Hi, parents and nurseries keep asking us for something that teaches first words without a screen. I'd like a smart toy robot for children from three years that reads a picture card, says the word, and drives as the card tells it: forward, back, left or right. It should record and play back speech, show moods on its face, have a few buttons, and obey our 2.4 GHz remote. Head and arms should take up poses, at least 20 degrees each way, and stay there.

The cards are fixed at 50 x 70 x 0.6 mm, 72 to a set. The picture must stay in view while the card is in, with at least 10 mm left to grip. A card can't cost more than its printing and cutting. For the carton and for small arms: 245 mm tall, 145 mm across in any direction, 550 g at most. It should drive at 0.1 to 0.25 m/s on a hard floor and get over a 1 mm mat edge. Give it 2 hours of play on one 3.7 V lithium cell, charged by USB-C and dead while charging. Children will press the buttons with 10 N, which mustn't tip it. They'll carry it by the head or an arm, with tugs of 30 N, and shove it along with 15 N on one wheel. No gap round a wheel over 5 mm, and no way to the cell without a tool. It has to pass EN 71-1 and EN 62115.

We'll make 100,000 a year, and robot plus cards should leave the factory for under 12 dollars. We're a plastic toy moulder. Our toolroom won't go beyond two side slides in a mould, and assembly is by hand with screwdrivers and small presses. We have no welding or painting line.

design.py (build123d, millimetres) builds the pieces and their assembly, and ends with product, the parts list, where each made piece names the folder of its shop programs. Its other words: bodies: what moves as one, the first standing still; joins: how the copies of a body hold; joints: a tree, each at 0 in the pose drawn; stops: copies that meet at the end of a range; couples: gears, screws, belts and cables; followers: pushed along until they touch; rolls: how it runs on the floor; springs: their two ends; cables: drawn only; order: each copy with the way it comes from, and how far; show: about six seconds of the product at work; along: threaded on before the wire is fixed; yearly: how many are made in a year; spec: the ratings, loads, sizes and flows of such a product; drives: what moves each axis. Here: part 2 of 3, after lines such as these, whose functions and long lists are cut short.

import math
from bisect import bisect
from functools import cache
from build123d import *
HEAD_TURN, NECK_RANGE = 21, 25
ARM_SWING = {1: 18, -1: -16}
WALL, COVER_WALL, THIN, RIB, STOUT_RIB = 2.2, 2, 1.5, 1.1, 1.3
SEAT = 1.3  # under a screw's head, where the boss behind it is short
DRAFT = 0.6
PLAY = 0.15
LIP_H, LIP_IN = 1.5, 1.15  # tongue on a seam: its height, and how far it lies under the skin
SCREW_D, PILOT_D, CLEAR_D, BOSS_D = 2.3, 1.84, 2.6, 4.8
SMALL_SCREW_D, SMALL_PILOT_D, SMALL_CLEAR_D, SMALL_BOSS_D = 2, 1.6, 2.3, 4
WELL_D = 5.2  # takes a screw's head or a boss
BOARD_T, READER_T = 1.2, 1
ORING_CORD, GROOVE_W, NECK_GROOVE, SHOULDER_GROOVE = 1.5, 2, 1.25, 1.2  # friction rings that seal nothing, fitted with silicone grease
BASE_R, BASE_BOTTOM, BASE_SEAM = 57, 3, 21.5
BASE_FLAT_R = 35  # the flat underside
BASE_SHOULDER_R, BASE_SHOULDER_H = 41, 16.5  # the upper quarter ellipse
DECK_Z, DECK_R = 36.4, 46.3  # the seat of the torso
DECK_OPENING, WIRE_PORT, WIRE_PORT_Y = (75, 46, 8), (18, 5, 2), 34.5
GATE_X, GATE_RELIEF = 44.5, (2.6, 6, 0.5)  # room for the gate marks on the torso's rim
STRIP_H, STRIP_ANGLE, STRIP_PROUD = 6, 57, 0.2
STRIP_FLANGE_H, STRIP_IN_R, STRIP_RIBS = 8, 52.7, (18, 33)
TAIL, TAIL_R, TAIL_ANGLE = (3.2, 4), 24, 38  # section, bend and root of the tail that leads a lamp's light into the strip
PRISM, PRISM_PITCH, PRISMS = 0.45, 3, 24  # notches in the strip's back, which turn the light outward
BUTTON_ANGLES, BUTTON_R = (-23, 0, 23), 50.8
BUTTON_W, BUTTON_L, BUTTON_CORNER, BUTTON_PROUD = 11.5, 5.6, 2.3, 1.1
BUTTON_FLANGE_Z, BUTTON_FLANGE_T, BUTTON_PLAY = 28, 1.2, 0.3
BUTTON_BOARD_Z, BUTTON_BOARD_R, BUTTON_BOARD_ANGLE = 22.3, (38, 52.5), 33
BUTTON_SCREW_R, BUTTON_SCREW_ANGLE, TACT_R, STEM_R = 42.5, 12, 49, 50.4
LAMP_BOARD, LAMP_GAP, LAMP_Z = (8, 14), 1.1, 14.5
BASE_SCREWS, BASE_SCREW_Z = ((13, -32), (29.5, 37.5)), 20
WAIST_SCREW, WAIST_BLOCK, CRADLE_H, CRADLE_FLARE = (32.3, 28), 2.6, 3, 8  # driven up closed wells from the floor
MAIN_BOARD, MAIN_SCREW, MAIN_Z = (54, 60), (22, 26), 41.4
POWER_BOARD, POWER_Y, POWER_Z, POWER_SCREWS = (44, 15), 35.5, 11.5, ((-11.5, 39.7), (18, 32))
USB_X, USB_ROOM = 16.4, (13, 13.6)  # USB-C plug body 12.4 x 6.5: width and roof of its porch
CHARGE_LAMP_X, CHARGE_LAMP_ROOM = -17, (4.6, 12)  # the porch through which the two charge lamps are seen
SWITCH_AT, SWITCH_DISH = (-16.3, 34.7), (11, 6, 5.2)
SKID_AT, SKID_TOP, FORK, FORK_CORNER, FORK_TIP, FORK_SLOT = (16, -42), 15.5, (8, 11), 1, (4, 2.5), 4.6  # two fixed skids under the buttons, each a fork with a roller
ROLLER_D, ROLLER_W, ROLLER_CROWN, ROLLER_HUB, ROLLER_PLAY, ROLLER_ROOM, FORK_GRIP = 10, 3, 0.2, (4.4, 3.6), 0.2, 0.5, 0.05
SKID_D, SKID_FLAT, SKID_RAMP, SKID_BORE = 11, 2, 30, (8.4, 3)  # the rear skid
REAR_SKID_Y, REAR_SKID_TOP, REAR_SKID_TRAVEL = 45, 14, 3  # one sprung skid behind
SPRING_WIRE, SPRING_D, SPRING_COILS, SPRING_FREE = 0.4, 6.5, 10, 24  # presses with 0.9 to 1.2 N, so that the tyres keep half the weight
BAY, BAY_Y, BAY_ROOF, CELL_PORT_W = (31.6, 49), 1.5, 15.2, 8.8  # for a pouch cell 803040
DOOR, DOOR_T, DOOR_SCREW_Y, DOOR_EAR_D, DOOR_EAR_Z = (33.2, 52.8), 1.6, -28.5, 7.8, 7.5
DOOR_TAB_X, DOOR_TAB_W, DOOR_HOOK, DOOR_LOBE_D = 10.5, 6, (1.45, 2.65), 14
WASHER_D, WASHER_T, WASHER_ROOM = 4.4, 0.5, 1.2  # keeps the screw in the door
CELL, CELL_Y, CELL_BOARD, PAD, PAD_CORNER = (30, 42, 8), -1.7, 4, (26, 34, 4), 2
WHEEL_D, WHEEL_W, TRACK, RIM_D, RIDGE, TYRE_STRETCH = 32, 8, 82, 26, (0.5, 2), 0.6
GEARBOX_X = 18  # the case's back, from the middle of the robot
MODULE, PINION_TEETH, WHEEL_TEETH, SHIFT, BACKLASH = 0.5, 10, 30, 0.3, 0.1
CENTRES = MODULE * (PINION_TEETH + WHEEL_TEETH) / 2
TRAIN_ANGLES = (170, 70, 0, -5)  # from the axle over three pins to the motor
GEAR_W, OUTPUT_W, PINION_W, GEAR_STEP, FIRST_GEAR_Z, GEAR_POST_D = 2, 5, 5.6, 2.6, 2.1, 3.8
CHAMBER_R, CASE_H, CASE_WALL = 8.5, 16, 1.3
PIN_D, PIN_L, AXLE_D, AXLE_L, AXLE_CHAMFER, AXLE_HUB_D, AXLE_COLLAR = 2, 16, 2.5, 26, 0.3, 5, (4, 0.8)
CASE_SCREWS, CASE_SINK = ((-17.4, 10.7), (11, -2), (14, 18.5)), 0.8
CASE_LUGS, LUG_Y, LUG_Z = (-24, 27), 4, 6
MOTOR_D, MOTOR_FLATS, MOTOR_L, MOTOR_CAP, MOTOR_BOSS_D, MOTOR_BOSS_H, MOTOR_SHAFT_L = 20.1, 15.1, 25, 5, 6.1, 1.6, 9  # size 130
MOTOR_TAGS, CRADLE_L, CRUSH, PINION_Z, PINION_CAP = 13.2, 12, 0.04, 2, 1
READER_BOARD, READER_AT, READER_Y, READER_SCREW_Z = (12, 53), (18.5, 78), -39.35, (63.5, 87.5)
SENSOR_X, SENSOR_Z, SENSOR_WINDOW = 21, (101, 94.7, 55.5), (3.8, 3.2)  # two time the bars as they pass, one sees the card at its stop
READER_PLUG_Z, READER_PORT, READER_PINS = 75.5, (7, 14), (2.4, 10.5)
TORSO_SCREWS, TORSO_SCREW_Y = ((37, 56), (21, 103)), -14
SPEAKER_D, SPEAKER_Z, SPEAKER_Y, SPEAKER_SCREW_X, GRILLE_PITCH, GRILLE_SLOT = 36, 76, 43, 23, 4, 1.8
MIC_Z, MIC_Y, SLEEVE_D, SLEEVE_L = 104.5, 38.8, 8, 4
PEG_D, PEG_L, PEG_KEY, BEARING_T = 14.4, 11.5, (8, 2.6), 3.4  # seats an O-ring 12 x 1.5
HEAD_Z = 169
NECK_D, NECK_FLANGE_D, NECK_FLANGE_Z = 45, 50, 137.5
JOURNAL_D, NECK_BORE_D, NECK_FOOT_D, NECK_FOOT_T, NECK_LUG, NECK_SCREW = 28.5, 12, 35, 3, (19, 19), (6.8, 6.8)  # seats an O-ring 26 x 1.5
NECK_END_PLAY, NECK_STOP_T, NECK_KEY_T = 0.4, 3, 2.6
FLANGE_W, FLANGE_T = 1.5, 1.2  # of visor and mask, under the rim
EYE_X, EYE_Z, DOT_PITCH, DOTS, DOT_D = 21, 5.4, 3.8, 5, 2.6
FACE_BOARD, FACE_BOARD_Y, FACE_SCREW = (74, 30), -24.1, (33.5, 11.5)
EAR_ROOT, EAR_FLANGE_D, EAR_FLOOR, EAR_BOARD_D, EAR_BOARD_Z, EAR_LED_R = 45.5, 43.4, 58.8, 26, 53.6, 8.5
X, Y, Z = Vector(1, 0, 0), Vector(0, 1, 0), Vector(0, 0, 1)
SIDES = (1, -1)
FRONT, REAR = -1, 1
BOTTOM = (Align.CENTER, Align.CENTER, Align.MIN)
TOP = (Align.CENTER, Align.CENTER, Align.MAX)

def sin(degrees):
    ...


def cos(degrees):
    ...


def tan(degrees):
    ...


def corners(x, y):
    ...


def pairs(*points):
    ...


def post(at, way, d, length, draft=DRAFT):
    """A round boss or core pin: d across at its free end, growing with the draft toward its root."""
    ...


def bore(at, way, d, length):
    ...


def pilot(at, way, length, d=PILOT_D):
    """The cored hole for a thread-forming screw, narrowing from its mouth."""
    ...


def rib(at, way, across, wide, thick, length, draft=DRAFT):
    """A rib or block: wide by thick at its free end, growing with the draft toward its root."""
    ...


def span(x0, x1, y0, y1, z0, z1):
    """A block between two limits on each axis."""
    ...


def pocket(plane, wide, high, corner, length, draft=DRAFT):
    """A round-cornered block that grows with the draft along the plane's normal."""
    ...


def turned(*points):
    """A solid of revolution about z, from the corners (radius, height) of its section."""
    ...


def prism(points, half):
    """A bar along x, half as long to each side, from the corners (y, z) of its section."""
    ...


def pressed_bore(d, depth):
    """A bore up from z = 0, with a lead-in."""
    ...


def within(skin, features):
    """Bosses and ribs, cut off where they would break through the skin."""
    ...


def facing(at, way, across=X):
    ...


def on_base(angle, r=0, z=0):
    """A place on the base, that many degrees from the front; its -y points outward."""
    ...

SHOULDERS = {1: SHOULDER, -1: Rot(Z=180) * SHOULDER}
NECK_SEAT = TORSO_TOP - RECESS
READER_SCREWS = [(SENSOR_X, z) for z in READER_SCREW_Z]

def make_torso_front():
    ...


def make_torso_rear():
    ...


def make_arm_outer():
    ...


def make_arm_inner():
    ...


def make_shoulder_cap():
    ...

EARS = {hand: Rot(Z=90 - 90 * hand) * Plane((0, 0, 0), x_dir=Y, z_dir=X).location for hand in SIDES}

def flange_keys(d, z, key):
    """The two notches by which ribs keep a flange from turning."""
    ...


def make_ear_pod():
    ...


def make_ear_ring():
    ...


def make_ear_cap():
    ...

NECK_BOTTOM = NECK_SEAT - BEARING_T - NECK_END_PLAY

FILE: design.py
def neck_room(inset):
    """The hollow of the neck, that far under its skin, open to the top."""
    top, floor, r, journal = NECK_FLANGE_Z + THIN, NECK_SEAT + inset, NECK_D / 2 - inset, JOURNAL_D / 2 - NECK_GROOVE - inset
    return turned((0, NECK_BOTTOM + inset), (journal, NECK_BOTTOM + inset), (journal + 0.1, floor), (r - 0.2, floor), (r, top), (0, top))


def make_neck():
    r, journal, seat, lean = NECK_D / 2, JOURNAL_D / 2, JOURNAL_D / 2 - NECK_GROOVE, GROOVE_W / 2 * tan(1)
    with BuildPart() as neck:
        add(turned((0, NECK_BOTTOM), (seat - lean, NECK_BOTTOM), (seat + lean, NECK_BOTTOM + GROOVE_W), (journal - 2 * lean, NECK_BOTTOM + GROOVE_W), (journal, NECK_SEAT),  # journal
                   (r - 0.15, NECK_SEAT), (r, NECK_FLANGE_Z), (NECK_FLANGE_D / 2, NECK_FLANGE_Z), (NECK_FLANGE_D / 2, NECK_FLANGE_Z + THIN), (0, NECK_FLANGE_Z + THIN)))
        add(neck_room(1.8), mode=Mode.SUBTRACT)
        add([post((*at, NECK_BOTTOM + 7.5), -Z, BOSS_D, 7) for at in corners(*NECK_SCREW)])
        add([bore((0, 0, NECK_BOTTOM), Z, NECK_BORE_D, 3), *(pilot((*at, NECK_BOTTOM), Z, 6) for at in corners(*NECK_SCREW))], mode=Mode.SUBTRACT)
        add([Rot(Z=90) * key for key in flange_keys(NECK_D, NECK_FLANGE_Z, NECK_KEY_T)], mode=Mode.SUBTRACT)
    return neck.part


def make_neck_foot():
    with BuildPart() as foot:
        with BuildSketch():
            Circle(NECK_FOOT_D / 2)
            Rectangle(*NECK_LUG, align=(Align.CENTER, Align.MIN))  # meets the stops
        extrude(amount=-NECK_FOOT_T)
        Hole(NECK_BORE_D / 2)
        with Locations(*corners(*NECK_SCREW)):
            Hole(CLEAR_D / 2 - 0.1)
    return foot.part


# ================================================================ base
AXLE_Z = WHEEL_D / 2
GEARBOX = Plane((GEARBOX_X, 0, AXLE_Z), x_dir=Y, z_dir=X).location
GEARBOXES = {1: GEARBOX, -1: Rot(Z=180) * GEARBOX}
DRIVE_POSTS = [(hand * (GEARBOX_X + LUG_Z), hand * y) for hand in SIDES for y in CASE_LUGS]
BUTTON_SCREWS = pairs((BUTTON_SCREW_R * sin(BUTTON_SCREW_ANGLE), -BUTTON_SCREW_R * cos(BUTTON_SCREW_ANGLE)))
TAIL_CENTRE = on_base(TAIL_ANGLE, STRIP_IN_R + TAIL[0] / 2 - TAIL_R).position
LAMPS = [Pos(hand * (TAIL_CENTRE.X + TAIL_R), side * (-TAIL_CENTRE.Y - LAMP_GAP)) * Rot(Z=90 + 90 * side) for side in (FRONT, REAR) for hand in SIDES]  # each board's face; it looks along its -y
WAIST_SEAT = DECK_Z - WALL - THIN
ROLLER_Z, FORK_ROOF = ROLLER_D / 2, ROLLER_D + ROLLER_ROOM
FORK_TOP = FORK_ROOF + THIN
SPRING_TOP = REAR_SKID_TOP + FLANGE_T + REAR_SKID_TRAVEL
SPRING_L = SPRING_TOP - SKID_BORE[1]
DOOR_ENDS = (BAY_Y - DOOR[1] / 2, BAY_Y + DOOR[1] / 2)
DOOR_SCREW_Z = DOOR_EAR_Z - WASHER_ROOM - SEAT
USB_Y = POWER_Y + POWER_BOARD[1] / 2 + 0.6


@cache
def base_skin(side, inset=0.0):
    """The upper (1) or lower (-1) half of the base as a solid, that far under its skin: a quarter ellipse, turned."""
    flat, high = (BASE_SHOULDER_R, BASE_SHOULDER_H) if side > 0 else (BASE_FLAT_R, BASE_SEAM - BASE_BOTTOM)
    with BuildPart() as skin:
        with BuildSketch(Plane.XZ):
            with BuildLine():
                EllipticalCenterArc((flat, BASE_SEAM), BASE_R - inset - flat, high - inset, start_angle=0, arc_size=90 * side)
                Polyline((flat, BASE_SEAM + side * (high - inset)), (0, BASE_SEAM + side * (high - inset)), (0, BASE_SEAM), (BASE_R - inset, BASE_SEAM))
            make_face()
        revolve(axis=Axis.Z)
        if side > 0 and inset >= 0:
            add(bore((0, 0, DECK_Z - inset), Z, 2 * (DECK_R + inset), 5), mode=Mode.SUBTRACT)
    return skin.part


def strip_field(grow, r0, r1):
    """The round-ended outline of the front light strip, between two radii."""
    half, sweep = STRIP_H / 2 + grow, STRIP_ANGLE
    band = Solid.revolve(Face(Wire.make_polygon([(0, -r, BASE_SEAM + z) for r, z in ((r0, -half), (r1, -half), (r1, half), (r0, half))])), 2 * sweep, Axis.Z)
    return (Rot(Z=-sweep) * band).fuse(*(on_base(hand * sweep) * bore((0, -r0, BASE_SEAM), -Y, 2 * half, r1 - r0) for hand in SIDES))


def strip_notches():
    notch = strip_field(PLAY, STRIP_IN_R + 0.5, BASE_R + 25)
    return [notch, Rot(Z=180) * notch]


def button_shaft(grow, z, length, draft=0.0):
    """The outline of the middle button, upright."""
    return pocket(Plane((0, -BUTTON_R, z), x_dir=X, z_dir=Z), BUTTON_W + 2 * grow, BUTTON_L + 2 * grow, BUTTON_CORNER + grow, length, draft)


def button_holes():
    """They taper with the caps, and so guide them over their whole height."""
    return [on_base(a) * button_shaft(PLAY, BUTTON_FLANGE_Z - 1, 12, -DRAFT) for a in BUTTON_ANGLES]


def waist_cradles():
    """Four flared corners that take the torso's screw blocks, and line their holes up with the wells."""
    x, y = WAIST_SCREW[0] - BOSS_D / 2 - PLAY - 0.05, WAIST_SCREW[1] - WAIST_BLOCK - PLAY
    return [rib((sx * (x + 1), sy * (y + 1), DECK_Z + CRADLE_H), -Z, X, 5, 5, CRADLE_H).cut(rib((sx * (x + 5), sy * (y + 5), DECK_Z), Z, X, 10, 10, CRADLE_H, CRADLE_FLARE)) for sx, sy in corners(1, 1)]


def make_base_upper():
    inside = base_skin(1, 0.5)
    with BuildPart() as shell:
        add(base_skin(1))
        add(base_skin(1, WALL), mode=Mode.SUBTRACT)
        add(bore((0, 0, BASE_SEAM), Z, 2 * (BASE_R - WALL + RIB + PLAY), LIP_H + 0.2), mode=Mode.SUBTRACT)  # rebate
        collars = [on_base(a) * button_shaft(PLAY + RIB, BUTTON_FLANGE_Z + BUTTON_PLAY, 12, DRAFT) for a in BUTTON_ANGLES]
        bosses = [post((x, y, BASE_SCREW_Z + THIN), Z, BOSS_D, 18) for x, y in pairs(*BASE_SCREWS)]
        bosses += [post((x, y, BUTTON_BOARD_Z), Z, BOSS_D, 18) for x, y in BUTTON_SCREWS]
        keepers = [lamp * rib((0, BOARD_T / 2, LAMP_Z + LAMP_BOARD[1] + 0.4), Z, X, RIB, 5, 10) for lamp in LAMPS]
        spring_post = [rib((0, REAR_SKID_Y, z), Z, across, wide, RIB, high) for across in (X, Y)  # seats the spring, and stops the rear skid
                       for z, wide, high in ((SPRING_TOP, SKID_D, 20), (SPRING_TOP - 4, SPRING_D - 2 * SPRING_WIRE - 0.6, 4))]
        add(within(inside.fuse(bore((0, 0, BASE_SEAM), -Z, 108, 10)), spring_post))
        add([*within(inside, [*collars, *bosses, *keepers]), *waist_cradles()])
        add([post((x, y, MAIN_Z), -Z, BOSS_D, MAIN_Z - DECK_Z + 0.5) for x, y in corners(*MAIN_SCREW)])
        add([bore((x, y, DECK_Z), Z, BOSS_D, (WAIST_SCREW[1] - BOSS_D / 2) * tan(DRAFT)) for x, y in corners(*WAIST_SCREW)])  # meet the torso's drafted blocks
        add([pocket(Plane((0, y, DECK_Z + 0.5), x_dir=X, z_dir=-Z), *size, WALL + 1, 0) for y, size in ((0, DECK_OPENING), (WIRE_PORT_Y, WIRE_PORT), (-WIRE_PORT_Y, WIRE_PORT))], mode=Mode.SUBTRACT)
        with Locations((GATE_X, 0, DECK_Z)):
            Box(*GATE_RELIEF, align=TOP, mode=Mode.SUBTRACT)
        add([*strip_notches(), *button_holes()], mode=Mode.SUBTRACT)
        add([pilot((x, y, BASE_SCREW_Z + THIN), Z, 12) for x, y in pairs(*BASE_SCREWS)], mode=Mode.SUBTRACT)
        add([pilot((x, y, BUTTON_BOARD_Z), Z, 12) for x, y in BUTTON_SCREWS], mode=Mode.SUBTRACT)
        add([pilot((x, y, MAIN_Z), -Z, 5.5) for x, y in corners(*MAIN_SCREW)], mode=Mode.SUBTRACT)
        add([bore((x, y, DECK_Z + 1), -Z, CLEAR_D, 4) for x, y in corners(*WAIST_SCREW)], mode=Mode.SUBTRACT)
    return shell.part


def base_hollows(grow):
    """All that is sunk into the base from below: cell bay, door seat, screw wells, skid cups, switch dish and the porches of USB socket and charge lamps."""
    def sunk(x, y, top, wide, long):
        return rib((x, y, top + grow), -Z, X, wide + 2 * grow, long + 2 * grow, top + grow)

    hollows = [sunk(0, BAY_Y, BAY_ROOF, *BAY), sunk(*SWITCH_AT, SWITCH_DISH[2], *SWITCH_DISH[:2])]
    hollows.append(rib((0, BAY_Y, BASE_BOTTOM + DOOR_T + 0.8 * grow), -Z, X, DOOR[0] + 2 * (PLAY + grow), DOOR[1] + 2 * (PLAY + grow), 6))
    hollows.append(post((0, DOOR_ENDS[0], BASE_BOTTOM + DOOR_T + 0.8 * grow), -Z, DOOR_LOBE_D + 2 * (PLAY + grow), 6))
    hollows.append(post((0, DOOR_SCREW_Y, DOOR_EAR_Z + grow), -Z, DOOR_EAR_D + 2 * (PLAY + grow), 8))
    hollows += [post((x, y, BASE_SCREW_Z + grow), -Z, WELL_D + 2 * grow, 22) for x, y in pairs(*BASE_SCREWS)]
    hollows += [post((x, y, WAIST_SEAT + grow), -Z, WELL_D + 2 * grow * STOUT_RIB / THIN, 34) for x, y in corners(*WAIST_SCREW)]
    for x, y in pairs(SKID_AT):  # each cup keeps its fork straight, and covers the ends of the roller's pin
        cup = Plane((x, y, FORK_TOP + PLAY + grow), x_dir=X, z_dir=-Z)
        hollows.append(pocket(cup, *(size + 2 * (PLAY + grow) for size in FORK), FORK_CORNER + PLAY + grow, FORK_TOP + grow))
        hollows.append(post((x, y, SKID_TOP + grow * SEAT / THIN), -Z, BOSS_D + 2 * (PLAY + grow), 6))
    hollows += [rib((x, USB_Y + 10, roof + grow), -Z, X, wide + 2 * grow, 19.6 - grow / 5, 14) for x, (wide, roof) in ((USB_X, USB_ROOM), (CHARGE_LAMP_X, CHARGE_LAMP_ROOM))]  # open toward the board
    return hollows


def door_slots():
    """Through the bay's end wall: one for each hook of the door, and between them one in which the cell's socket stands."""
    slots = [(hand * DOOR_TAB_X, DOOR_TAB_W + 0.6, 3.4) for hand in SIDES] + [(0, CELL_PORT_W, 2.6)]
    return [rib((x, DOOR_ENDS[1] + PLAY - deep / 2, 0), Z, X, wide, deep, 20, 0) for x, wide, deep in slots]


def rear_skid_bore(grow):
    return post((0, REAR_SKID_Y, REAR_SKID_TOP), -Z, SKID_D + 0.4 + 2 * grow, REAR_SKID_TOP, DRAFT if grow else -DRAFT)


def make_base_lower():
    motor_y = sum(CENTRES * cos(a) for a in TRAIN_ANGLES)
    with BuildPart() as shell:
        add(base_skin(-1))
        add(base_skin(-1, WALL), mode=Mode.SUBTRACT)
        tongue = Face(Plane.XZ * Pos(BASE_R - WALL + RIB / 2 + 0.03, BASE_SEAM + LIP_H / 2) * Wire.make_rect(RIB, LIP_H))
        add([Rot(Z=a + STRIP_ANGLE - 85) * Solid.revolve(tongue, 170 - 2 * STRIP_ANGLE, Axis.Z) for a in (0, 180)])  # between the light strips
        posts = [post((x, y, AXLE_Z + LUG_Y), -Z, BOSS_D, 18) for x, y in DRIVE_POSTS]
        for x, y in DRIVE_POSTS:  # gussets: across each post, and away from the gearbox
            top = AXLE_Z + LUG_Y - 2
            posts += [rib((x, y, top), -Z, X, 8.6, STOUT_RIB, 16), rib((x, y + math.copysign(2.8, y), top), -Z, Y, 4, STOUT_RIB, 16)]
        posts += [post((x, y, POWER_Z), -Z, BOSS_D, 10) for x, y in POWER_SCREWS]
        posts.append(post((0, DOOR_SCREW_Y, DOOR_EAR_Z + 8.5), -Z, BOSS_D, 8))
        posts += [rib((hand * (GEARBOX_X - MOTOR_L - 3.25), hand * motor_y + y, 22.5), -Z, X, 6, THIN, 6.5) for hand in SIDES for y in (-3, 3)]  # behind each motor
        for lamp in LAMPS:  # two slotted posts for each lamp board
            slot = span(-LAMP_BOARD[0] / 2 - 0.2, LAMP_BOARD[0] / 2 + 0.2, -0.2, BOARD_T + 0.2, LAMP_Z, 30)
            posts += [lamp * rib((hand * (LAMP_BOARD[0] / 2 + 0.2), BOARD_T / 2, LAMP_Z + 2.8), -Z, X, 2 * STOUT_RIB, BOARD_T + 0.4 + 2 * STOUT_RIB, 16).cut(slot) for hand in SIDES]
        for a in (middle + hand * off for middle in (0, 180) for off in STRIP_RIBS for hand in SIDES):  # back the light strips
            posts.append(on_base(a) * rib((0, 1 - STRIP_IN_R + PLAY, BASE_SEAM - 2), -Z, X, STOUT_RIB, 2, 16))
        add(within(base_skin(-1, 0.5).fuse(bore((0, 0, BASE_SEAM), Z, 110, 15)), [*posts, *base_hollows(THIN), rear_skid_bore(THIN)]))
        add([rib((x + math.copysign(FORK[0] / 2 + 1, x), y, BASE_BOTTOM), Z, X, 2, 2 * PIN_D, 4.7) for x, y in pairs(SKID_AT)])  # guards over the outer ends of the rollers' pins, where the skin curves up past them
        add([*base_hollows(0), *strip_notches(), rear_skid_bore(0)], mode=Mode.SUBTRACT)
        add(door_slots(), mode=Mode.SUBTRACT)
        add(rib((USB_X, USB_Y - 2, POWER_Z - 3.5), Z, X, 9.6, 5, 2.4), mode=Mode.SUBTRACT)  # under the USB-C socket, 8.9 x 3.3
        add([pocket(Plane((hand * TRACK / 2, 0, 0)), WHEEL_W + 2, WHEEL_D - 1.5, 1.5, 12) for hand in SIDES], mode=Mode.SUBTRACT)  # leave under 5 round the tyres: no finger goes in
        add(span(SWITCH_AT[0] - 2.6, SWITCH_AT[0] + 2.6, SWITCH_AT[1] - 1.3, SWITCH_AT[1] + 1.3, 0, 9), mode=Mode.SUBTRACT)
        add([pilot((x, y, AXLE_Z + LUG_Y), -Z, 10) for x, y in DRIVE_POSTS], mode=Mode.SUBTRACT)
        add([pilot((x, y, POWER_Z), -Z, 5.6) for x, y in POWER_SCREWS], mode=Mode.SUBTRACT)
        add(pilot((0, DOOR_SCREW_Y, DOOR_EAR_Z), Z, 7.2), mode=Mode.SUBTRACT)
        add([bore((x, y, BASE_SCREW_Z - 1), Z, CLEAR_D, 4) for x, y in pairs(*BASE_SCREWS)], mode=Mode.SUBTRACT)
        add([bore((x, y, WAIST_SEAT - 1), Z, CLEAR_D, 4) for x, y in corners(*WAIST_SCREW)], mode=Mode.SUBTRACT)
        add([bore((x, y, SKID_TOP - 1), Z, CLEAR_D, 4) for x, y in pairs(SKID_AT)], mode=Mode.SUBTRACT)
    return shell.part


def make_light_strip():
    r, edge, half = BASE_R + STRIP_PROUD, BASE_R - WALL - 0.7, STRIP_FLANGE_H / 2
    with BuildPart() as ring:
        with BuildSketch(Plane.XZ):
            with BuildLine():
                ThreePointArc((r - 0.55, BASE_SEAM - 4), (r, BASE_SEAM), (r - 0.55, BASE_SEAM + 4))
                Polyline((r - 0.55, BASE_SEAM + 4), (edge - 0.5, BASE_SEAM + 4), (edge - 0.5, BASE_SEAM - 4), (r - 0.55, BASE_SEAM - 4))
            make_face()
        revolve(axis=Axis.Z)
    flange = Face(Wire.make_polygon([(0, -a, BASE_SEAM + z) for a, z in ((STRIP_IN_R, 0), (STRIP_IN_R + 0.08, half), (edge, half), (edge + 0.3, 0), (edge, -half), (STRIP_IN_R + 0.08, -half))]))
    section = Face(Pos(0, -TAIL_R, BASE_SEAM) * (Plane.YZ * Wire.make_rect(TAIL[0] - 0.2, TAIL[1])))
    tail = Pos(TAIL_CENTRE) * Rot(Z=TAIL_ANGLE) * Solid.revolve(section, 90 - TAIL_ANGLE, Axis.Z)
    prisms = [on_base((k - (PRISMS - 1) / 2) * PRISM_PITCH, STRIP_IN_R, BASE_SEAM) * Rot(Z=45) * rib((0, 0, 0), way, X, PRISM, PRISM, half + 1) for k in range(PRISMS) for way in (Z, -Z)]
    with BuildPart() as strip:
        add(Rot(Z=90) * ring.part & strip_field(0, STRIP_IN_R, r + 2))
        add(Rot(Z=-STRIP_ANGLE - 4) * Solid.revolve(flange, 2 * STRIP_ANGLE + 8, Axis.Z))
        add([tail, tail.mirror(Plane.YZ)])
        add(prisms, mode=Mode.SUBTRACT)
    return strip.part


def make_button():
    under = BUTTON_FLANGE_Z - BUTTON_FLANGE_T
    with BuildPart() as button:
        add(button_shaft(0, BUTTON_FLANGE_Z, 12, -DRAFT))
        add(base_skin(1, -BUTTON_PROUD), mode=Mode.INTERSECT)
        fillet(button.faces().sort_by(Axis.Z)[-1].edges(), 0.5)
        add(span(-BUTTON_W / 2 - 1.2, BUTTON_W / 2 + 1.2, -BUTTON_R - 1.4, -BUTTON_R + BUTTON_L / 2 + 1.2, under, BUTTON_FLANGE_Z))  # flange
        add(button_shaft(0, under, BUTTON_FLANGE_T))
        hollows = [rib((hand * 2.9, -BUTTON_R, under), Z, X, 3, BUTTON_L - 2.6, 10, -DRAFT) for hand in SIDES]
        add(within(base_skin(1, 0.5), hollows), mode=Mode.SUBTRACT)
        add(bore((0, -STEM_R, under), -Z, 2.4, under - BUTTON_BOARD_Z - TACT_H))  # stem
    return button.part


def make_battery_door():
    top, end = BASE_BOTTOM + DOOR_T, DOOR_ENDS[1]
    with BuildPart() as door:
        with Locations((0, BAY_Y, BASE_BOTTOM)):
            Box(*DOOR, DOOR_T, align=BOTTOM)
        add([bore((0, DOOR_ENDS[0], BASE_BOTTOM), Z, DOOR_LOBE_D, DOOR_T), post((0, DOOR_SCREW_Y, DOOR_EAR_Z), -Z, DOOR_EAR_D - 0.1, DOOR_EAR_Z - BASE_BOTTOM)])
        add([bore((0, DOOR_SCREW_Y, DOOR_SCREW_Z), -Z, WELL_D, 3), bore((0, DOOR_SCREW_Y, DOOR_EAR_Z), -Z, WASHER_D + 0.4, WASHER_ROOM)], mode=Mode.SUBTRACT)
        add(bore((0, DOOR_SCREW_Y, 0), Z, CLEAR_D, 9), mode=Mode.SUBTRACT)
        for hand in SIDES:  # tabs hook over the floor
            x0, x1 = hand * DOOR_TAB_X - DOOR_TAB_W / 2, hand * DOOR_TAB_X + DOOR_TAB_W / 2
            add([span(x0, x1, end - THIN, end, top, top + DOOR_HOOK[1]), span(x0, x1, end, end + 2, top + DOOR_HOOK[0], top + DOOR_HOOK[1])])
    return door.part


def skid_body(top):
    """A round foot with a ramp all round, which rides up the edge of a mat."""
    ramp = (SKID_D - SKID_FLAT) / 2 * tan(SKID_RAMP)
    with BuildPart() as body:
        add(turned((0, 0), (SKID_FLAT / 2, 0), (SKID_D / 2 - (top - ramp) * tan(DRAFT), ramp), (SKID_D / 2, top), (0, top)))
        fillet(body.edges().filter_by(GeomType.CIRCLE).sort_by(Axis.Z)[:2], 1.5)
    return body.part


def fork_bore():
    """Through both cheeks; it grips the roller's pin."""
    return bore((-FORK[0] / 2 - 1, 0, ROLLER_Z), X, PIN_D - FORK_GRIP, FORK[0] + 2)


def make_skid():
    tip, bottom = FORK_TIP[0] / 2, FORK_TIP[1]
    with BuildPart() as skid:
        add(pocket(Plane((0, 0, FORK_TOP), x_dir=X, z_dir=-Z), *FORK, FORK_CORNER, FORK_TOP - bottom, -DRAFT))
        add(prism([(-tip, bottom), (tip, bottom), (tip + FORK_TOP, bottom + FORK_TOP), (-tip - FORK_TOP, bottom + FORK_TOP)], FORK[0]), mode=Mode.INTERSECT)  # the roller meets an edge first
        add(rib((0, 0, FORK_ROOF), -Z, X, FORK_SLOT, 2 * FORK[1], FORK_ROOF), mode=Mode.SUBTRACT)
        add(post((0, 0, SKID_TOP), -Z, BOSS_D, SKID_TOP - FORK_TOP))
        add([pilot((0, 0, SKID_TOP), -Z, SKID_TOP - ROLLER_D), fork_bore()], mode=Mode.SUBTRACT)
    return skid.part


def make_skid_roller():
    r, half, hub, end = ROLLER_D / 2, ROLLER_W / 2, ROLLER_HUB[0] / 2, ROLLER_HUB[1] / 2
    side = [(r - ROLLER_CROWN, half), (r - RIB, half), (r - RIB - 0.1, THIN / 2), (hub + 0.1, THIN / 2), (hub, end), (0, end)]
    with BuildPart() as roller:
        with BuildSketch(Plane.XZ):
            with BuildLine():
                ThreePointArc((r - ROLLER_CROWN, -half), (r, 0), (r - ROLLER_CROWN, half))
                Polyline(*side, *((a, -z) for a, z in reversed(side)))
            make_face()
        revolve(axis=Axis.Z)
        Hole((PIN_D + ROLLER_PLAY) / 2)
    return roller.part


def make_rear_skid():
    d, floor = SKID_BORE
    with BuildPart() as skid:
        add(skid_body(REAR_SKID_TOP))
        add(bore((0, 0, REAR_SKID_TOP), Z, SKID_D + 2, FLANGE_T))  # keeps it in its tower
        add(post((0, 0, floor), Z, d - 0.2, REAR_SKID_TOP), mode=Mode.SUBTRACT)
    return skid.part


def make_skid_spring():
    with BuildPart() as spring:
        Cylinder(SPRING_D / 2, SPRING_L, align=BOTTOM)
        Hole(SPRING_D / 2 - SPRING_WIRE)
    return spring.part


def make_cell_pad():
    with BuildPart() as pad:
        with BuildSketch():
            RectangleRounded(PAD[0], PAD[1], PAD_CORNER)
        extrude(amount=PAD[2])
    return pad.part


# ================================================================ wheel drive
SHAFTS = [(sum(CENTRES * cos(a) for a in TRAIN_ANGLES[:k]), sum(CENTRES * sin(a) for a in TRAIN_ANGLES[:k])) for k in range(5)]  # axle, three pins, motor
GEAR_Z = [FIRST_GEAR_Z + (3 - k) * GEAR_STEP for k in range(4)]  # the underside of the 30 teeth on each
COLLAR_Z = GEAR_Z[0] + OUTPUT_W  # the output gear is pressed up to the axle's collar; the cover lies between this and the wheel, and holds the axle both ways
WHEEL_Z = TRACK / 2 - GEARBOX_X
KNURL_BORE_D = AXLE_D - 0.025  # pressed on the axle's knurls


def teeth(count, shift, addendum):
    """A spur gear's outline, 20 degree involute, with a tooth on +x."""
    pitch = MODULE * count / 2
    base, root, tip = pitch * cos(20), pitch - MODULE * (1.25 - shift), pitch + MODULE * (addendum + shift)

    def involute(r):
        angle = math.acos(min(base / r, 1))
        return math.tan(angle) - angle

    def flank(r, k, hand):
        half = (MODULE * (math.pi / 2 + 2 * shift * tan(20)) - BACKLASH / 2) / (2 * pitch) + involute(pitch) - involute(r)
        angle = 2 * math.pi * k / count + hand * half
        return Vector(r * math.cos(angle), r * math.sin(angle))

    start, edges = max(base, root), []
    for k in range(count):
        for hand in SIDES:
            edges.append(Edge.make_three_point_arc(*(flank(r, k, hand) for r in (start, (start + tip) / 2, tip))))
            if root < start:
                edges.append(Edge.make_line(flank(root, k, hand), flank(start, k, hand)))
        edges += [Edge.make_line(flank(tip, k, -1), flank(tip, k, 1)), Edge.make_line(flank(root, k, 1), flank(root, k + 1, -1))]
    return Face(Wire(edges))


def gear_phases():
    """How far each shaft is turned so that its teeth lie in the gaps of the one before."""
    phases = [0]
    for angle in TRAIN_ANGLES:
        phases.append(angle + 180 + 180 / PINION_TEETH + (angle - phases[-1]) * WHEEL_TEETH / PINION_TEETH)
    return phases


def make_pinion():
    with BuildPart() as pinion:
        extrude(teeth(PINION_TEETH, SHIFT, 0.7), amount=MOTOR_SHAFT_L - PINION_Z + PINION_CAP, dir=Z)  # passes the hole for the motor's boss
        add(pressed_bore(PIN_D - 0.02, MOTOR_SHAFT_L - PINION_Z), mode=Mode.SUBTRACT)  # 1 per cent tight on the knurl; stops on the shaft's end
    return pinion.part


def make_stepped_gear():
    with BuildPart() as gear:
        extrude(teeth(WHEEL_TEETH, -SHIFT, 0.95), amount=GEAR_W, dir=Z)
        extrude(teeth(PINION_TEETH, SHIFT, 1), amount=GEAR_W + PINION_W, dir=Z)
        Hole(PIN_D / 2 + 0.06)
    return gear.part


def make_output_gear():
    hub, rim = AXLE_HUB_D / 2 + 0.2, MODULE * WHEEL_TEETH / 2 - 2
    with BuildPart() as gear:
        extrude(teeth(WHEEL_TEETH, -SHIFT, 0.95), amount=OUTPUT_W, dir=Z)
        for face, way in ((0, 1), (OUTPUT_W, -1)):  # leaves hub, web and rim
            add(turned((hub, face), (hub + 0.2, face + way * THIN), (rim - 0.2, face + way * THIN), (rim, face)), mode=Mode.SUBTRACT)
        add(facing((0, 0, OUTPUT_W), -Z) * pressed_bore(KNURL_BORE_D, OUTPUT_W), mode=Mode.SUBTRACT)
    return gear.part


def make_axle():
    with BuildPart() as axle:
        Cylinder(AXLE_D / 2, AXLE_L, align=BOTTOM)
        chamfer(axle.edges().filter_by(GeomType.CIRCLE), AXLE_CHAMFER)
        add(bore((0, 0, COLLAR_Z), Z, *AXLE_COLLAR))
    return axle.part


def chamber(r, z, length, draft):
    """The outline r round the five shafts, from z on, growing by the draft."""
    centres = Wire.make_polygon([(*at, z) for at in SHAFTS])
    return Solid.make_loft([centres.offset_2d(r), Pos(Z=length) * centres.offset_2d(r + abs(length) * tan(draft))], ruled=True)


def motor_section(grow, z, length, draft=0.0):
    """The can of a size 130 motor with its two flats, from z on."""
    way = Z * math.copysign(1, length)
    return post((0, 0, z), way, MOTOR_D + 2 * grow, abs(length), draft) & rib((0, 0, z), way, X, 2 * MOTOR_D, MOTOR_FLATS + 2 * grow, abs(length), draft)


def lug_holes():
    return [bore((x, LUG_Y - 1, LUG_Z), Y, CLEAR_D, 40) for x in CASE_LUGS]


def make_gearbox_case():
    motor = Pos(*SHAFTS[4])
    with BuildPart() as case:
        add(chamber(CHAMBER_R + CASE_WALL, CASE_H, -CASE_H, DRAFT))
        add(chamber(CHAMBER_R - 0.1, THIN, CASE_H, DRAFT), mode=Mode.SUBTRACT)
        add([post((*at, CASE_H), -Z, BOSS_D - 0.2, CASE_H) for at in CASE_SCREWS])
        add([post((*SHAFTS[k], GEAR_Z[k] - 0.1), -Z, GEAR_POST_D, GEAR_Z[k] - 1) for k in (1, 2, 3)])  # each gear runs on a post
        add(post((0, 0, GEAR_Z[0] - 4.2), -Z, AXLE_HUB_D - 0.4, GEAR_Z[0] - 5))
        add(motor * motor_section(0.1 + CASE_WALL, -CRADLE_L, CRADLE_L, DRAFT).fuse(motor_section(0.25 + CASE_WALL, 0, THIN)))
        add(motor * motor_section(0.05, 0, -CRADLE_L, DRAFT), mode=Mode.SUBTRACT)
        for angle, across in ((0, MOTOR_D), (90, MOTOR_FLATS), (180, MOTOR_D), (270, MOTOR_FLATS)):  # crush ribs grip the can
            r = across / 2 - CRUSH
            add(motor * Rot(Z=angle) * prism([(y, z) for y, z in ((r, 0), (r, -3), (r + 0.3, -5), (r + 0.3, 0))], 0.5).rotate(Axis.Z, -90))
        for x in CASE_LUGS:
            hand = math.copysign(1, x)
            add(rib((x - hand * 1.5, LUG_Y + 0.9, LUG_Z + 3.5), -Z, X, 10, 1.7, LUG_Z + 3.5).cut(chamber(CHAMBER_R + 0.5, -1, 15, 0)))
        add([*lug_holes(), bore((*SHAFTS[4], 0), Z, MOTOR_BOSS_D + 0.1, THIN), post((0, 0, 0), Z, AXLE_D + 0.12, 8)], mode=Mode.SUBTRACT)
        add([post((*at, 0.9), Z, PIN_D + 0.02, 9) for at in SHAFTS[1:4]], mode=Mode.SUBTRACT)
        add([bore((*at, CASE_H - CASE_SINK), Z, WELL_D + 2.2, 1) for at in CASE_SCREWS], mode=Mode.SUBTRACT)
        add([pilot((*at, CASE_H - CASE_SINK), -Z, CASE_H - 3) for at in CASE_SCREWS], mode=Mode.SUBTRACT)
    return case.part

def make_gearbox_cover():
    with BuildPart() as cover:
        add(chamber(CHAMBER_R + CASE_WALL, CASE_H, THIN, 0))
        add([bore((*at, CASE_H - CASE_SINK), Z, WELL_D + 1.9, THIN + CASE_SINK) for at in CASE_SCREWS])
        add([bore((*at, CASE_H + THIN - CASE_SINK), Z, WELL_D - 0.2, 1) for at in CASE_SCREWS], mode=Mode.SUBTRACT)
        tongue = chamber(CHAMBER_R - 0.1, CASE_H, -0.5, 0).cut(chamber(CHAMBER_R - 1.1, CASE_H, -0.5, 0), *(bore((*at, CASE_H), -Z, BOSS_D, 1) for at in CASE_SCREWS))
        add(tongue)
        for k in (1, 2, 3):
            end = GEAR_Z[k] + GEAR_W + PINION_W + 0.1
            add([post((*SHAFTS[k], end), Z, GEAR_POST_D, CASE_H - end + 0.1), bore((*SHAFTS[k], CASE_H + THIN), Z, 4.2, 0.6)])
            add(post((*SHAFTS[k], 0.95 + PIN_L), -Z, PIN_D + 0.02, 9), mode=Mode.SUBTRACT)
        add(bore((0, 0, CASE_H + THIN), Z, AXLE_HUB_D + 0.5, WHEEL_Z - WHEEL_W / 2 - 0.25 - CASE_H - THIN))
        add([bore((0, 0, CASE_H - 1), Z, AXLE_D + 0.15, 5), *(bore((*at, CASE_H - 1), Z, CLEAR_D, 3) for at in CASE_SCREWS)], mode=Mode.SUBTRACT)
    return cover.part


def make_wheel():
    r, half, hub = RIM_D / 2, WHEEL_W / 2, AXLE_HUB_D / 2 + 0.3
    upper = [(0, half), (hub, half), (hub + 0.1, 0.8), (r - 1.6, 0.8), (r - 1.5, half), (r - 0.04, half), (r, RIDGE[1] / 2), (r + RIDGE[0], RIDGE[1] / 2 - 0.3)]
    with BuildPart() as wheel:
        add(turned(*upper, *((a, -z) for a, z in reversed(upper))))
        add(Pos(Z=-half) * pressed_bore(KNURL_BORE_D, AXLE_L - WHEEL_Z + half), mode=Mode.SUBTRACT)  # stops on the axle's end
    return wheel.part


def make_tyre():
    r, half = (RIM_D - TYRE_STRETCH) / 2, WHEEL_W / 2
    with BuildPart() as tyre:
        with BuildSketch(Plane.XZ):
            with BuildLine():
                FilletPolyline((r, half), (WHEEL_D / 2, half), (WHEEL_D / 2, -half), (r, -half), radius=1.2)
                Polyline((r, -half), (r, -RIDGE[1] / 2 - 0.1), (r + RIDGE[0], 0.3 - RIDGE[1] / 2), (r + RIDGE[0], RIDGE[1] / 2 - 0.3), (r, RIDGE[1] / 2 + 0.1), (r, half))
            make_face()
        revolve(axis=Axis.Z)
    return tyre.part


# ================================================================ bare boards, parts on +z
def board(wide, high, holes=(), d=CLEAR_D + 0.1, thick=BOARD_T):
    with BuildPart() as plate:
        with BuildSketch():
            RectangleRounded(wide, high, 1.5)
            for at, size in ((hole[:2], hole[2] if len(hole) > 2 else d) for hole in holes):
                with Locations(at):
                    Circle(size / 2, mode=Mode.SUBTRACT)
        extrude(amount=thick)
    return plate.part


SWITCH_ON_BOARD = (-SWITCH_AT[0], SWITCH_AT[1] - POWER_Y)  # the power board lies face down
SWITCH_LEGS = ((-4.1, 1.5), (-2, 0.9), (0, 0.9), (2, 0.9), (4.1, 1.5))  # place along the switch, and hole
POWER_HOLES = [(-x, y - POWER_Y) for x, y in POWER_SCREWS]
READER_HOLES = [(x - READER_AT[0], z - READER_AT[1]) for x, z in READER_SCREWS]
MAIN_PLUGS = {"power": (-4, 25.5), "speaker": (6, 25.5), "microphone": (13.5, 25.5), "left motor": (-22.5, 13), "right motor": (22.5, -13),
              "buttons": (0, -25.5), "left lamps": (9, -25.5), "right lamps": (-9, -25.5), "reader": (-12, -18), "face": (9, -18)}
CELL_SOCKET_L = 6.25  # JST PH with side entry, from its pins to its mouth, which lies in the bay's end wall
CELL_PLUG, POWER_PLUG = (0, BAY_Y + BAY[1] / 2 + CELL_SOCKET_L - POWER_Y), (16, -4.8)
BUTTON_PLUG, READER_PLUG, FACE_PLUG, EAR_PLUG = (0, -WIRE_PORT_Y - 0.5), (SENSOR_X - READER_AT[0], READER_PLUG_Z - READER_AT[1]), (0, -11.5), (22, -12.6)
LAMP_PADS, EAR_PADS = (0, 4.6), (-6.8, -6.8)
SIGNAL_PLUG_H, POWER_PLUG_H = 4.5, 6  # JST ZH and PH


def make_main_board():
    return board(*MAIN_BOARD, corners(*MAIN_SCREW))


def make_power_board():
    tower = (0, REAR_SKID_Y - POWER_Y, SKID_D + 2 * THIN + 1.6)
    return board(*POWER_BOARD, [*POWER_HOLES, tower, *((SWITCH_ON_BOARD[0] + x, SWITCH_ON_BOARD[1], d) for x, d in SWITCH_LEGS)])


def make_face_board():
    return board(*FACE_BOARD, corners(*FACE_SCREW), SMALL_CLEAR_D - 0.1)


def make_reader_board():
    return board(*READER_BOARD, READER_HOLES, SMALL_CLEAR_D - 0.1, READER_T)


def make_lamp_board():
    return board(*LAMP_BOARD)


def make_ear_board():
    with BuildPart() as plate:
        Cylinder(EAR_BOARD_D / 2, BOARD_T, align=BOTTOM)
        Hole(CLEAR_D / 2 + 0.05)
    return plate.part


def make_button_board():
    inner, outer = ([(r * sin(a), -r * cos(a)) for a in (-BUTTON_BOARD_ANGLE, 0, BUTTON_BOARD_ANGLE)] for r in BUTTON_BOARD_R)
    with BuildPart() as plate:
        with BuildSketch():
            with BuildLine():
                ThreePointArc(*outer)
                Polyline(outer[2], inner[2], inner[0], outer[0])
            make_face()
            with Locations(*BUTTON_SCREWS):
                Circle(CLEAR_D / 2 + 0.05, mode=Mode.SUBTRACT)
            with Locations(*pairs(BASE_SCREWS[0])):  # room for the front screw wells
                Circle(WELL_D / 2 + THIN + 0.4, mode=Mode.SUBTRACT)
        extrude(amount=BOARD_T)
    return plate.part


# ================================================================ bought parts
TACT_W, TACT_BODY_H, TACT_H, TACT_TRAVEL = 6, 3.5, 4.3, 0.25
SLIDE_BODY, SLIDE_LEVER, SLIDE_TRAVEL = (8.6, 4.4, 4.5), (2, 1.5, 4), 2


@cache
def make_screw(d, length):
    head_r, head_h = 0.95 * d, 0.83 * d
    with BuildPart() as screw:
        add(turned((0, -length), (0.11 * d, -length), (d / 2, 0.8 * d - length), (d / 2, 0), (head_r, 0), (head_r, 0.55 * head_h), (0.63 * d, head_h), (0, head_h)))
        with Locations((0, 0, head_h)):  # cross recess
            Box(d, 0.5, 1, align=TOP, mode=Mode.SUBTRACT)
            Box(0.5, d, 1, align=TOP, mode=Mode.SUBTRACT)
    return screw.part


def make_door_washer():
    with BuildPart() as washer:
        Cylinder(WASHER_D / 2, WASHER_T, align=BOTTOM)
        Hole(SCREW_D / 2)  # its lip lies in the screw's thread
    return washer.part


def make_pin(length):
    with BuildPart() as pin:
        Cylinder(PIN_D / 2, length, align=BOTTOM)
        chamfer(pin.edges().filter_by(GeomType.CIRCLE), 0.2)
    return pin.part


def make_oring(bore_d):
    with BuildPart() as ring:
        Torus((bore_d + ORING_CORD) / 2, ORING_CORD / 2)
    return ring.part


def make_motor():
    with BuildPart() as motor:
        add(motor_section(0, 0, MOTOR_CAP - MOTOR_L))
        fillet(motor.faces().sort_by(Axis.Z)[-1].edges(), 0.9)
        add(motor_section(-0.5, MOTOR_CAP - MOTOR_L, -MOTOR_CAP))
        Cylinder(MOTOR_BOSS_D / 2, MOTOR_BOSS_H, align=BOTTOM)
        Cylinder(PIN_D / 2 + 0.02, 2 * MOTOR_BOSS_H + 2, mode=Mode.SUBTRACT)
        with Locations((0, 0, -MOTOR_L)):
            Cylinder(MOTOR_BOSS_D / 2, 1.5, align=TOP)
        with Locations((-MOTOR_TAGS / 2, 0, -MOTOR_L), (MOTOR_TAGS / 2, 0, -MOTOR_L)):  # terminals
            Box(0.4, 2, 3, align=TOP)
    return motor.part


def make_motor_shaft():
    with BuildPart() as shaft:
        with Locations((0, 0, MOTOR_SHAFT_L)):
            Cylinder(PIN_D / 2, MOTOR_SHAFT_L + MOTOR_BOSS_H + 0.9, align=TOP)
        chamfer(shaft.edges().group_by(Axis.Z)[-1], 0.2)
    return shaft.part


def make_cell():
    wide, long, thick = CELL
    with BuildPart() as cell:
        with Locations((0, -CELL_BOARD / 2)):
            Box(wide, long - CELL_BOARD, thick, align=BOTTOM)
        fillet(cell.edges().filter_by(Axis.Y), 0.3 * thick)
        with Locations((0, (long - CELL_BOARD) / 2, 0.1 * thick)):  # protection board under tape
            Box(wide - 1.5, CELL_BOARD, 0.8 * thick, align=BOTTOM)
    return cell.part


SPEAKER_H = 5.5  # depth over all
SPEAKER_RIM = 2.4  # width of the gasket on the rim
SPEAKER_RIM_H = 0.7  # gasket thickness
SPEAKER_RIM_BACK = SPEAKER_RIM_H + 0.5  # from the gasket's face to the back of the rim
SPEAKER_TRAY = 3  # basket depth, gasket's face to floor
SPEAKER_FLOOR = 29  # diameter of the basket's floor
SPEAKER_CUP = 16  # magnet cup diameter
SPEAKER_VENT = 3  # vents in the floor


def make_speaker_basket():
    a, b, g = SPEAKER_D / 2 - SPEAKER_RIM - 0.8, SPEAKER_FLOOR / 2, -SPEAKER_RIM_H
    with BuildPart() as basket:
        with BuildSketch(Plane.XZ):  # 0.5 mm sheet, pressed to a tray with a flat rim
            with BuildLine():
                Polyline((0, -SPEAKER_TRAY), (b, -SPEAKER_TRAY), (a, g), (SPEAKER_D / 2, g), (SPEAKER_D / 2, g - 0.5), (a + 0.5, g - 0.5), (b + 0.4, -SPEAKER_TRAY - 0.5), (0, -SPEAKER_TRAY - 0.5), close=True)
            make_face()
        revolve(axis=Axis.Z)
        with PolarLocations((SPEAKER_CUP + SPEAKER_FLOOR) / 4, 6):
            Cylinder(SPEAKER_VENT / 2, 100, mode=Mode.SUBTRACT)
        with Locations((0, 0, -SPEAKER_H)):
            Cylinder(SPEAKER_CUP / 2, SPEAKER_H - SPEAKER_TRAY, align=(Align.CENTER, Align.CENTER, Align.MIN))  # the magnet in its cup
        fillet(basket.edges().group_by(Axis.Z)[0], 0.5)
    return basket.part


def make_speaker_cone():
    a, g, c = SPEAKER_D / 2 - SPEAKER_RIM, -SPEAKER_RIM_H, SPEAKER_CUP * 0.36
    roll, low = 0.07 * SPEAKER_D, -SPEAKER_TRAY + 0.6
    with BuildPart() as cone:
        with BuildSketch(Plane.XZ):  # rim, roll, cone and dome: one curve drawn twice, 0.25 mm apart
            with BuildLine():
                for up in (0, 0.25):
                    Line((a - 0.02, g + up), (a - 0.8, g + up))
                    ThreePointArc((a - 0.8, g + up), (a - 0.8 - roll / 2, g + up + 0.1 * roll), (a - 0.8 - roll, g + up))
                    Line((a - 0.8 - roll, g + up), (c, low + up))
                    ThreePointArc((c, low + up), (c / 2, low + up + 0.19 * c), (0, low + up + 0.25 * c))
                Line((a - 0.02, g), (a - 0.02, g + 0.25))
                Line((0, low + 0.25 * c), (0, low + 0.25 * c + 0.25))
            make_face()
        revolve(axis=Axis.Z)
    return cone.part


def make_speaker_gasket():
    with BuildPart() as gasket:
        Cylinder(SPEAKER_D / 2, SPEAKER_RIM_H, align=(Align.CENTER, Align.CENTER, Align.MAX))
        Cylinder(SPEAKER_D / 2 - SPEAKER_RIM, SPEAKER_RIM_H, align=(Align.CENTER, Align.CENTER, Align.MAX), mode=Mode.SUBTRACT)
    return gasket.part


def make_speaker_terminals():
    wide = (SPEAKER_FLOOR - SPEAKER_CUP) / 2 - 0.6
    with BuildPart() as terminals:
        with Locations((0, -(SPEAKER_FLOOR + SPEAKER_CUP) / 4, -SPEAKER_TRAY - 0.5)):
            Box(SPEAKER_CUP * 0.38, wide, 0.6, align=(Align.CENTER, Align.CENTER, Align.MAX))
        with Locations((-SPEAKER_CUP * 0.1, -(SPEAKER_FLOOR + SPEAKER_CUP) / 4, -SPEAKER_TRAY - 1.1), (SPEAKER_CUP * 0.1, -(SPEAKER_FLOOR + SPEAKER_CUP) / 4, -SPEAKER_TRAY - 1.1)):
            Cylinder(min(wide, SPEAKER_CUP * 0.2) * 0.4, 0.2, align=(Align.CENTER, Align.CENTER, Align.MAX))  # solder
    return terminals.part


ELECTRET_MIC_D = 6  # diameter of the can
ELECTRET_MIC_H = 2.7  # height of the can, without terminals and cloth (0.2)
ELECTRET_MIC_FELT = 4.4  # diameter of the dust cloth
ELECTRET_MIC_PORT = 0.8  # sound hole under the cloth
ELECTRET_MIC_PITCH = 2.2  # between the terminals
ELECTRET_MIC_PAD = 1.3  # solder pad
ELECTRET_MIC_PAD_T = 0.2  # how far the solder stands out behind
ELECTRET_MIC_PIN_D = 0.4  # pin diameter (a capsule without pins: within the solder)
ELECTRET_MIC_PIN_L = 0.2  # how far the pins stand out behind (without pins: the solder's height)


def make_electret_mic_can():
    with BuildPart() as can:
        Cylinder(ELECTRET_MIC_D / 2, ELECTRET_MIC_H, align=(Align.CENTER, Align.CENTER, Align.MIN))
        fillet(can.edges().group_by(Axis.Z)[-1], 0.25)
        fillet(can.edges().group_by(Axis.Z)[0], 0.15)  # the edge is rolled over the board
        Cylinder(ELECTRET_MIC_D / 2 - 0.6, 0.2, align=(Align.CENTER, Align.CENTER, Align.MIN), mode=Mode.SUBTRACT)
        with Locations((0, 0, 0.2)):
            Cylinder(ELECTRET_MIC_D / 2 - 0.2, ELECTRET_MIC_H - 0.4, align=(Align.CENTER, Align.CENTER, Align.MIN), mode=Mode.SUBTRACT)
        with Locations((0, 0, ELECTRET_MIC_H)):
            Cylinder(ELECTRET_MIC_PORT / 2, 1, mode=Mode.SUBTRACT)
    return can.part


def make_electret_mic_cloth():
    with BuildPart() as cloth:
        with Locations((0, 0, ELECTRET_MIC_H)):
            Cylinder(ELECTRET_MIC_FELT / 2, 0.2, align=(Align.CENTER, Align.CENTER, Align.MIN))
    return cloth.part


def make_electret_mic_board():
    with BuildPart() as board:
        with Locations((0, 0, 0.2)):
            Cylinder(ELECTRET_MIC_D / 2 - 0.2, 0.4, align=(Align.CENTER, Align.CENTER, Align.MIN))
    return board.part


def make_electret_mic_terminals():
    with BuildPart() as terminals:
        with Locations((-ELECTRET_MIC_PITCH / 2, 0, 0.2), (ELECTRET_MIC_PITCH / 2, 0, 0.2)):
            Cylinder(ELECTRET_MIC_PAD / 2, ELECTRET_MIC_PAD_T + 0.2, align=(Align.CENTER, Align.CENTER, Align.MAX))
            Cylinder(ELECTRET_MIC_PIN_D / 2, ELECTRET_MIC_PIN_L + 0.2, align=(Align.CENTER, Align.CENTER, Align.MAX))
        with Locations((ELECTRET_MIC_PITCH / 2, 0, 0.2)):  # the track that joins ground to the can
            Box(ELECTRET_MIC_D / 2 - 0.6 - ELECTRET_MIC_PITCH / 2, ELECTRET_MIC_PAD / 2, 0.05, align=(Align.MIN, Align.CENTER, Align.MAX))
    return terminals.part


def make_tact_body():
    with BuildPart() as body:
        Box(TACT_W, TACT_W, TACT_BODY_H, align=BOTTOM)
        with Locations((0, 2.25), (0, -2.25)):  # terminals
            Box(9, 0.7, 0.3, align=BOTTOM)
        with Locations((0, 0, TACT_BODY_H)):
            Cylinder(1.85, 0.8 + TACT_TRAVEL, align=TOP, mode=Mode.SUBTRACT)
    return body.part


def make_tact_plunger():
    with BuildPart() as plunger:
        with Locations((0, 0, TACT_H)):
            Cylinder(1.75, TACT_H - TACT_BODY_H + 0.8, align=TOP)
        chamfer(plunger.edges().sort_by(Axis.Z)[-1], 0.15)
    return plunger.part


def make_slide_body():
    with BuildPart() as body:
        Box(*SLIDE_BODY, align=BOTTOM)
        with Locations((0, 0, SLIDE_BODY[2])):
            Box(SLIDE_LEVER[0] + SLIDE_TRAVEL, SLIDE_LEVER[1] + 0.2, 1, align=TOP, mode=Mode.SUBTRACT)
        for x, hole in SWITCH_LEGS:
            with Locations((x, 0)):
                Box(0.3, hole - 0.4, 3, align=TOP)
    return body.part


def make_slide_lever():
    with BuildPart() as lever:
        with Locations((-SLIDE_TRAVEL / 2, 0, SLIDE_BODY[2] - 0.95)):
            Box(SLIDE_LEVER[0], SLIDE_LEVER[1], SLIDE_LEVER[2] + 0.95, align=BOTTOM)
    return lever.part


# ================================================================ places
def screw_at(at, way):
    """A screw whose head bears at that point and whose shank points that way."""
    return Plane(at, z_dir=-way).location


def point(place, *at):
    return [round(v, 3) for v in (place * Pos(*at)).position]


def heading(place, way):
    return [round(v, 4) for v in (place * Pos(way)).position - place.position]


HERE = Location()
NECK = Rot(Z=HEAD_TURN)
HEAD = Pos(Z=HEAD_Z) * NECK
ARMS = {hand: SHOULDERS[hand] * Rot(Z=hand * ARM_SWING[hand]) for hand in SIDES}
PHASES = gear_phases()
MAIN_PLACE = Pos(Z=MAIN_Z)
POWER_PLACE = Pos(0, POWER_Y, POWER_Z + BOARD_T) * Rot(Y=180)
BUTTON_BOARD_PLACE = Pos(Z=BUTTON_BOARD_Z - BOARD_T)
FACE_PLACE = HEAD * facing((0, FACE_BOARD_Y + BOARD_T, EYE_Z), -Y)
READER_PLACE = facing((READER_AT[0], READER_Y + READER_T, READER_AT[1]), -Y)
LAMP_PLACES = [lamp * facing((0, BOARD_T, LAMP_Z + LAMP_BOARD[1] / 2), -Y) for lamp in LAMPS]
EAR_BOARD_PLACES = [HEAD * EARS[hand] * Pos(Z=EAR_BOARD_Z - BOARD_T) for hand in SIDES]
SWITCH_PLACE = POWER_PLACE * Pos(*SWITCH_ON_BOARD, BOARD_T)
TACT_PLACES = [on_base(a, TACT_R, BUTTON_BOARD_Z) for a in BUTTON_ANGLES]
SPEAKER_PLACE = facing((0, SPEAKER_Y, SPEAKER_Z), Y, -X)
MIC_PLACE = facing((0, MIC_Y - 1.2 - ELECTRET_MIC_H, MIC_Z), Y)
CELL_PLACE = Pos(0, CELL_Y, BASE_BOTTOM + DOOR_T)


def on_shaft(hand, k, z):
    return GEARBOXES[hand] * Pos(*SHAFTS[k], z) * Rot(Z=PHASES[k])


if __name__ == "__main__":
    short_screw, long_screw, deep_screw = (make_screw(SCREW_D, length) for length in (6, 8, 10))
    reader_screw, small_screw = (make_screw(SMALL_SCREW_D, length) for length in (5, 6))
    strip, button, skid, lamp_board = make_light_strip(), make_button(), make_skid(), make_lamp_board()
    case, cover, motor, motor_shaft, gear_pin = make_gearbox_case(), make_gearbox_cover(), make_motor(), make_motor_shaft(), make_pin(PIN_L)
    pinion, stepped_gear, output_gear, axle, wheel, tyre = make_pinion(), make_stepped_gear(), make_output_gear(), make_axle(), make_wheel(), make_tyre()
    arm_outer, arm_inner, shoulder_cap, shoulder_ring = make_arm_outer(), make_arm_inner(), make_shoulder_cap(), make_oring(PEG_D - 2 * SHOULDER_GROOVE)
    ear_pod, ear_ring, ear_cap, ear_board = make_ear_pod(), make_ear_ring(), make_ear_cap(), make_ear_board()
    tact_body, tact_plunger = make_tact_body(), make_tact_plunger()
    skid_roller, skid_pin = make_skid_roller(), make_pin(FORK[0])
    assembly = Compound(children=[
        HERE * make_base_lower(),  # Base lower-1
        HERE * make_base_upper(),  # Base upper-1
        *[on_base(a) * strip for a in (0, 180)],  # Light strip
        *[place * lamp_board for place in LAMP_PLACES],  # Lamp board
        *[on_base(a) * button for a in BUTTON_ANGLES],  # Button
        BUTTON_BOARD_PLACE * make_button_board(),  # Button board-1
        *[place * tact_body for place in TACT_PLACES],  # Tactile switch
        *[place * tact_plunger for place in TACT_PLACES],  # Tactile plunger
        *[screw_at((x, y, BUTTON_BOARD_Z - BOARD_T), Z) * short_screw for x, y in BUTTON_SCREWS],  # Button board screw
        MAIN_PLACE * make_main_board(),  # Main board-1
        *[screw_at((x, y, MAIN_Z + BOARD_T), -Z) * short_screw for x, y in corners(*MAIN_SCREW)],  # Main board screw
        POWER_PLACE * make_power_board(),  # Power board-1
        SWITCH_PLACE * make_slide_body(),  # Slide switch-1
        SWITCH_PLACE * make_slide_lever(),  # Slide lever-1
        *[screw_at((x, y, POWER_Z + BOARD_T), -Z) * short_screw for x, y in POWER_SCREWS],  # Power board screw
        *[Pos(x, y) * skid for x, y in pairs(SKID_AT)],  # Skid
        *[facing((x, y, ROLLER_Z), X, Y) * skid_roller for x, y in pairs(SKID_AT)],  # Skid roller
        *[facing((x - FORK[0] / 2, y, ROLLER_Z), X, Y) * skid_pin for x, y in pairs(SKID_AT)],  # Skid pin
        *[screw_at((x, y, SKID_TOP + SEAT), -Z) * short_screw for x, y in pairs(SKID_AT)],  # Skid screw
        Pos(Y=REAR_SKID_Y) * make_rear_skid(),  # Rear skid-1
        Pos(0, REAR_SKID_Y, SKID_BORE[1]) * make_skid_spring(),  # Skid spring-1
        CELL_PLACE * make_cell(),  # Cell-1
        Pos(0, CELL_Y - CELL_BOARD / 2, BAY_ROOF - PAD[2]) * make_cell_pad(),  # Cell pad-1
        HERE * make_battery_door(),  # Battery door-1
        screw_at((0, DOOR_SCREW_Y, DOOR_SCREW_Z), Z) * long_screw,  # Door screw-1
        Pos(0, DOOR_SCREW_Y, DOOR_EAR_Z - WASHER_ROOM) * make_door_washer(),  # Door washer-1
        *[screw_at((x, y, BASE_SCREW_Z), Z) * long_screw for x, y in pairs(*BASE_SCREWS)],  # Base screw
        *[screw_at((x, y, WAIST_SEAT), Z) * deep_screw for x, y in corners(*WAIST_SCREW)],  # Waist screw
        *[GEARBOXES[hand] * case for hand in SIDES],  # Gearbox case
        *[GEARBOXES[hand] * cover for hand in SIDES],  # Gearbox cover
        *[GEARBOXES[hand] * Pos(*SHAFTS[4]) * motor for hand in SIDES],  # Motor
        *[on_shaft(hand, 4, 0) * motor_shaft for hand in SIDES],  # Motor shaft
        *[on_shaft(hand, 4, PINION_Z) * pinion for hand in SIDES],  # Pinion
        *[on_shaft(hand, k, 0.9) * gear_pin for hand in SIDES for k in (1, 2, 3)],  # Gear pin
        *[on_shaft(hand, k, GEAR_Z[k]) * stepped_gear for hand in SIDES for k in (1, 2, 3)],  # Stepped gear
        *[on_shaft(hand, 0, GEAR_Z[0]) * output_gear for hand in SIDES],  # Output gear
        *[on_shaft(hand, 0, 0) * axle for hand in SIDES],  # Axle
        *[on_shaft(hand, 0, WHEEL_Z) * wheel for hand in SIDES],  # Wheel
        *[on_shaft(hand, 0, WHEEL_Z) * tyre for hand in SIDES],  # Tyre
        *[GEARBOXES[hand] * screw_at((*at, CASE_H + THIN - CASE_SINK), -Z) * long_screw for hand in SIDES for at in CASE_SCREWS],  # Gearbox screw
        *[screw_at((x, y, AXLE_Z + LUG_Y + 1.8), -Z) * long_screw for x, y in DRIVE_POSTS],  # Drive screw
        HERE * make_torso_front(),  # Torso front-1
        HERE * make_torso_rear(),  # Torso rear-1
        *[screw_at((x, TORSO_SCREW_Y + THIN, z), -Y) * long_screw for x, z in pairs(*TORSO_SCREWS)],  # Torso screw
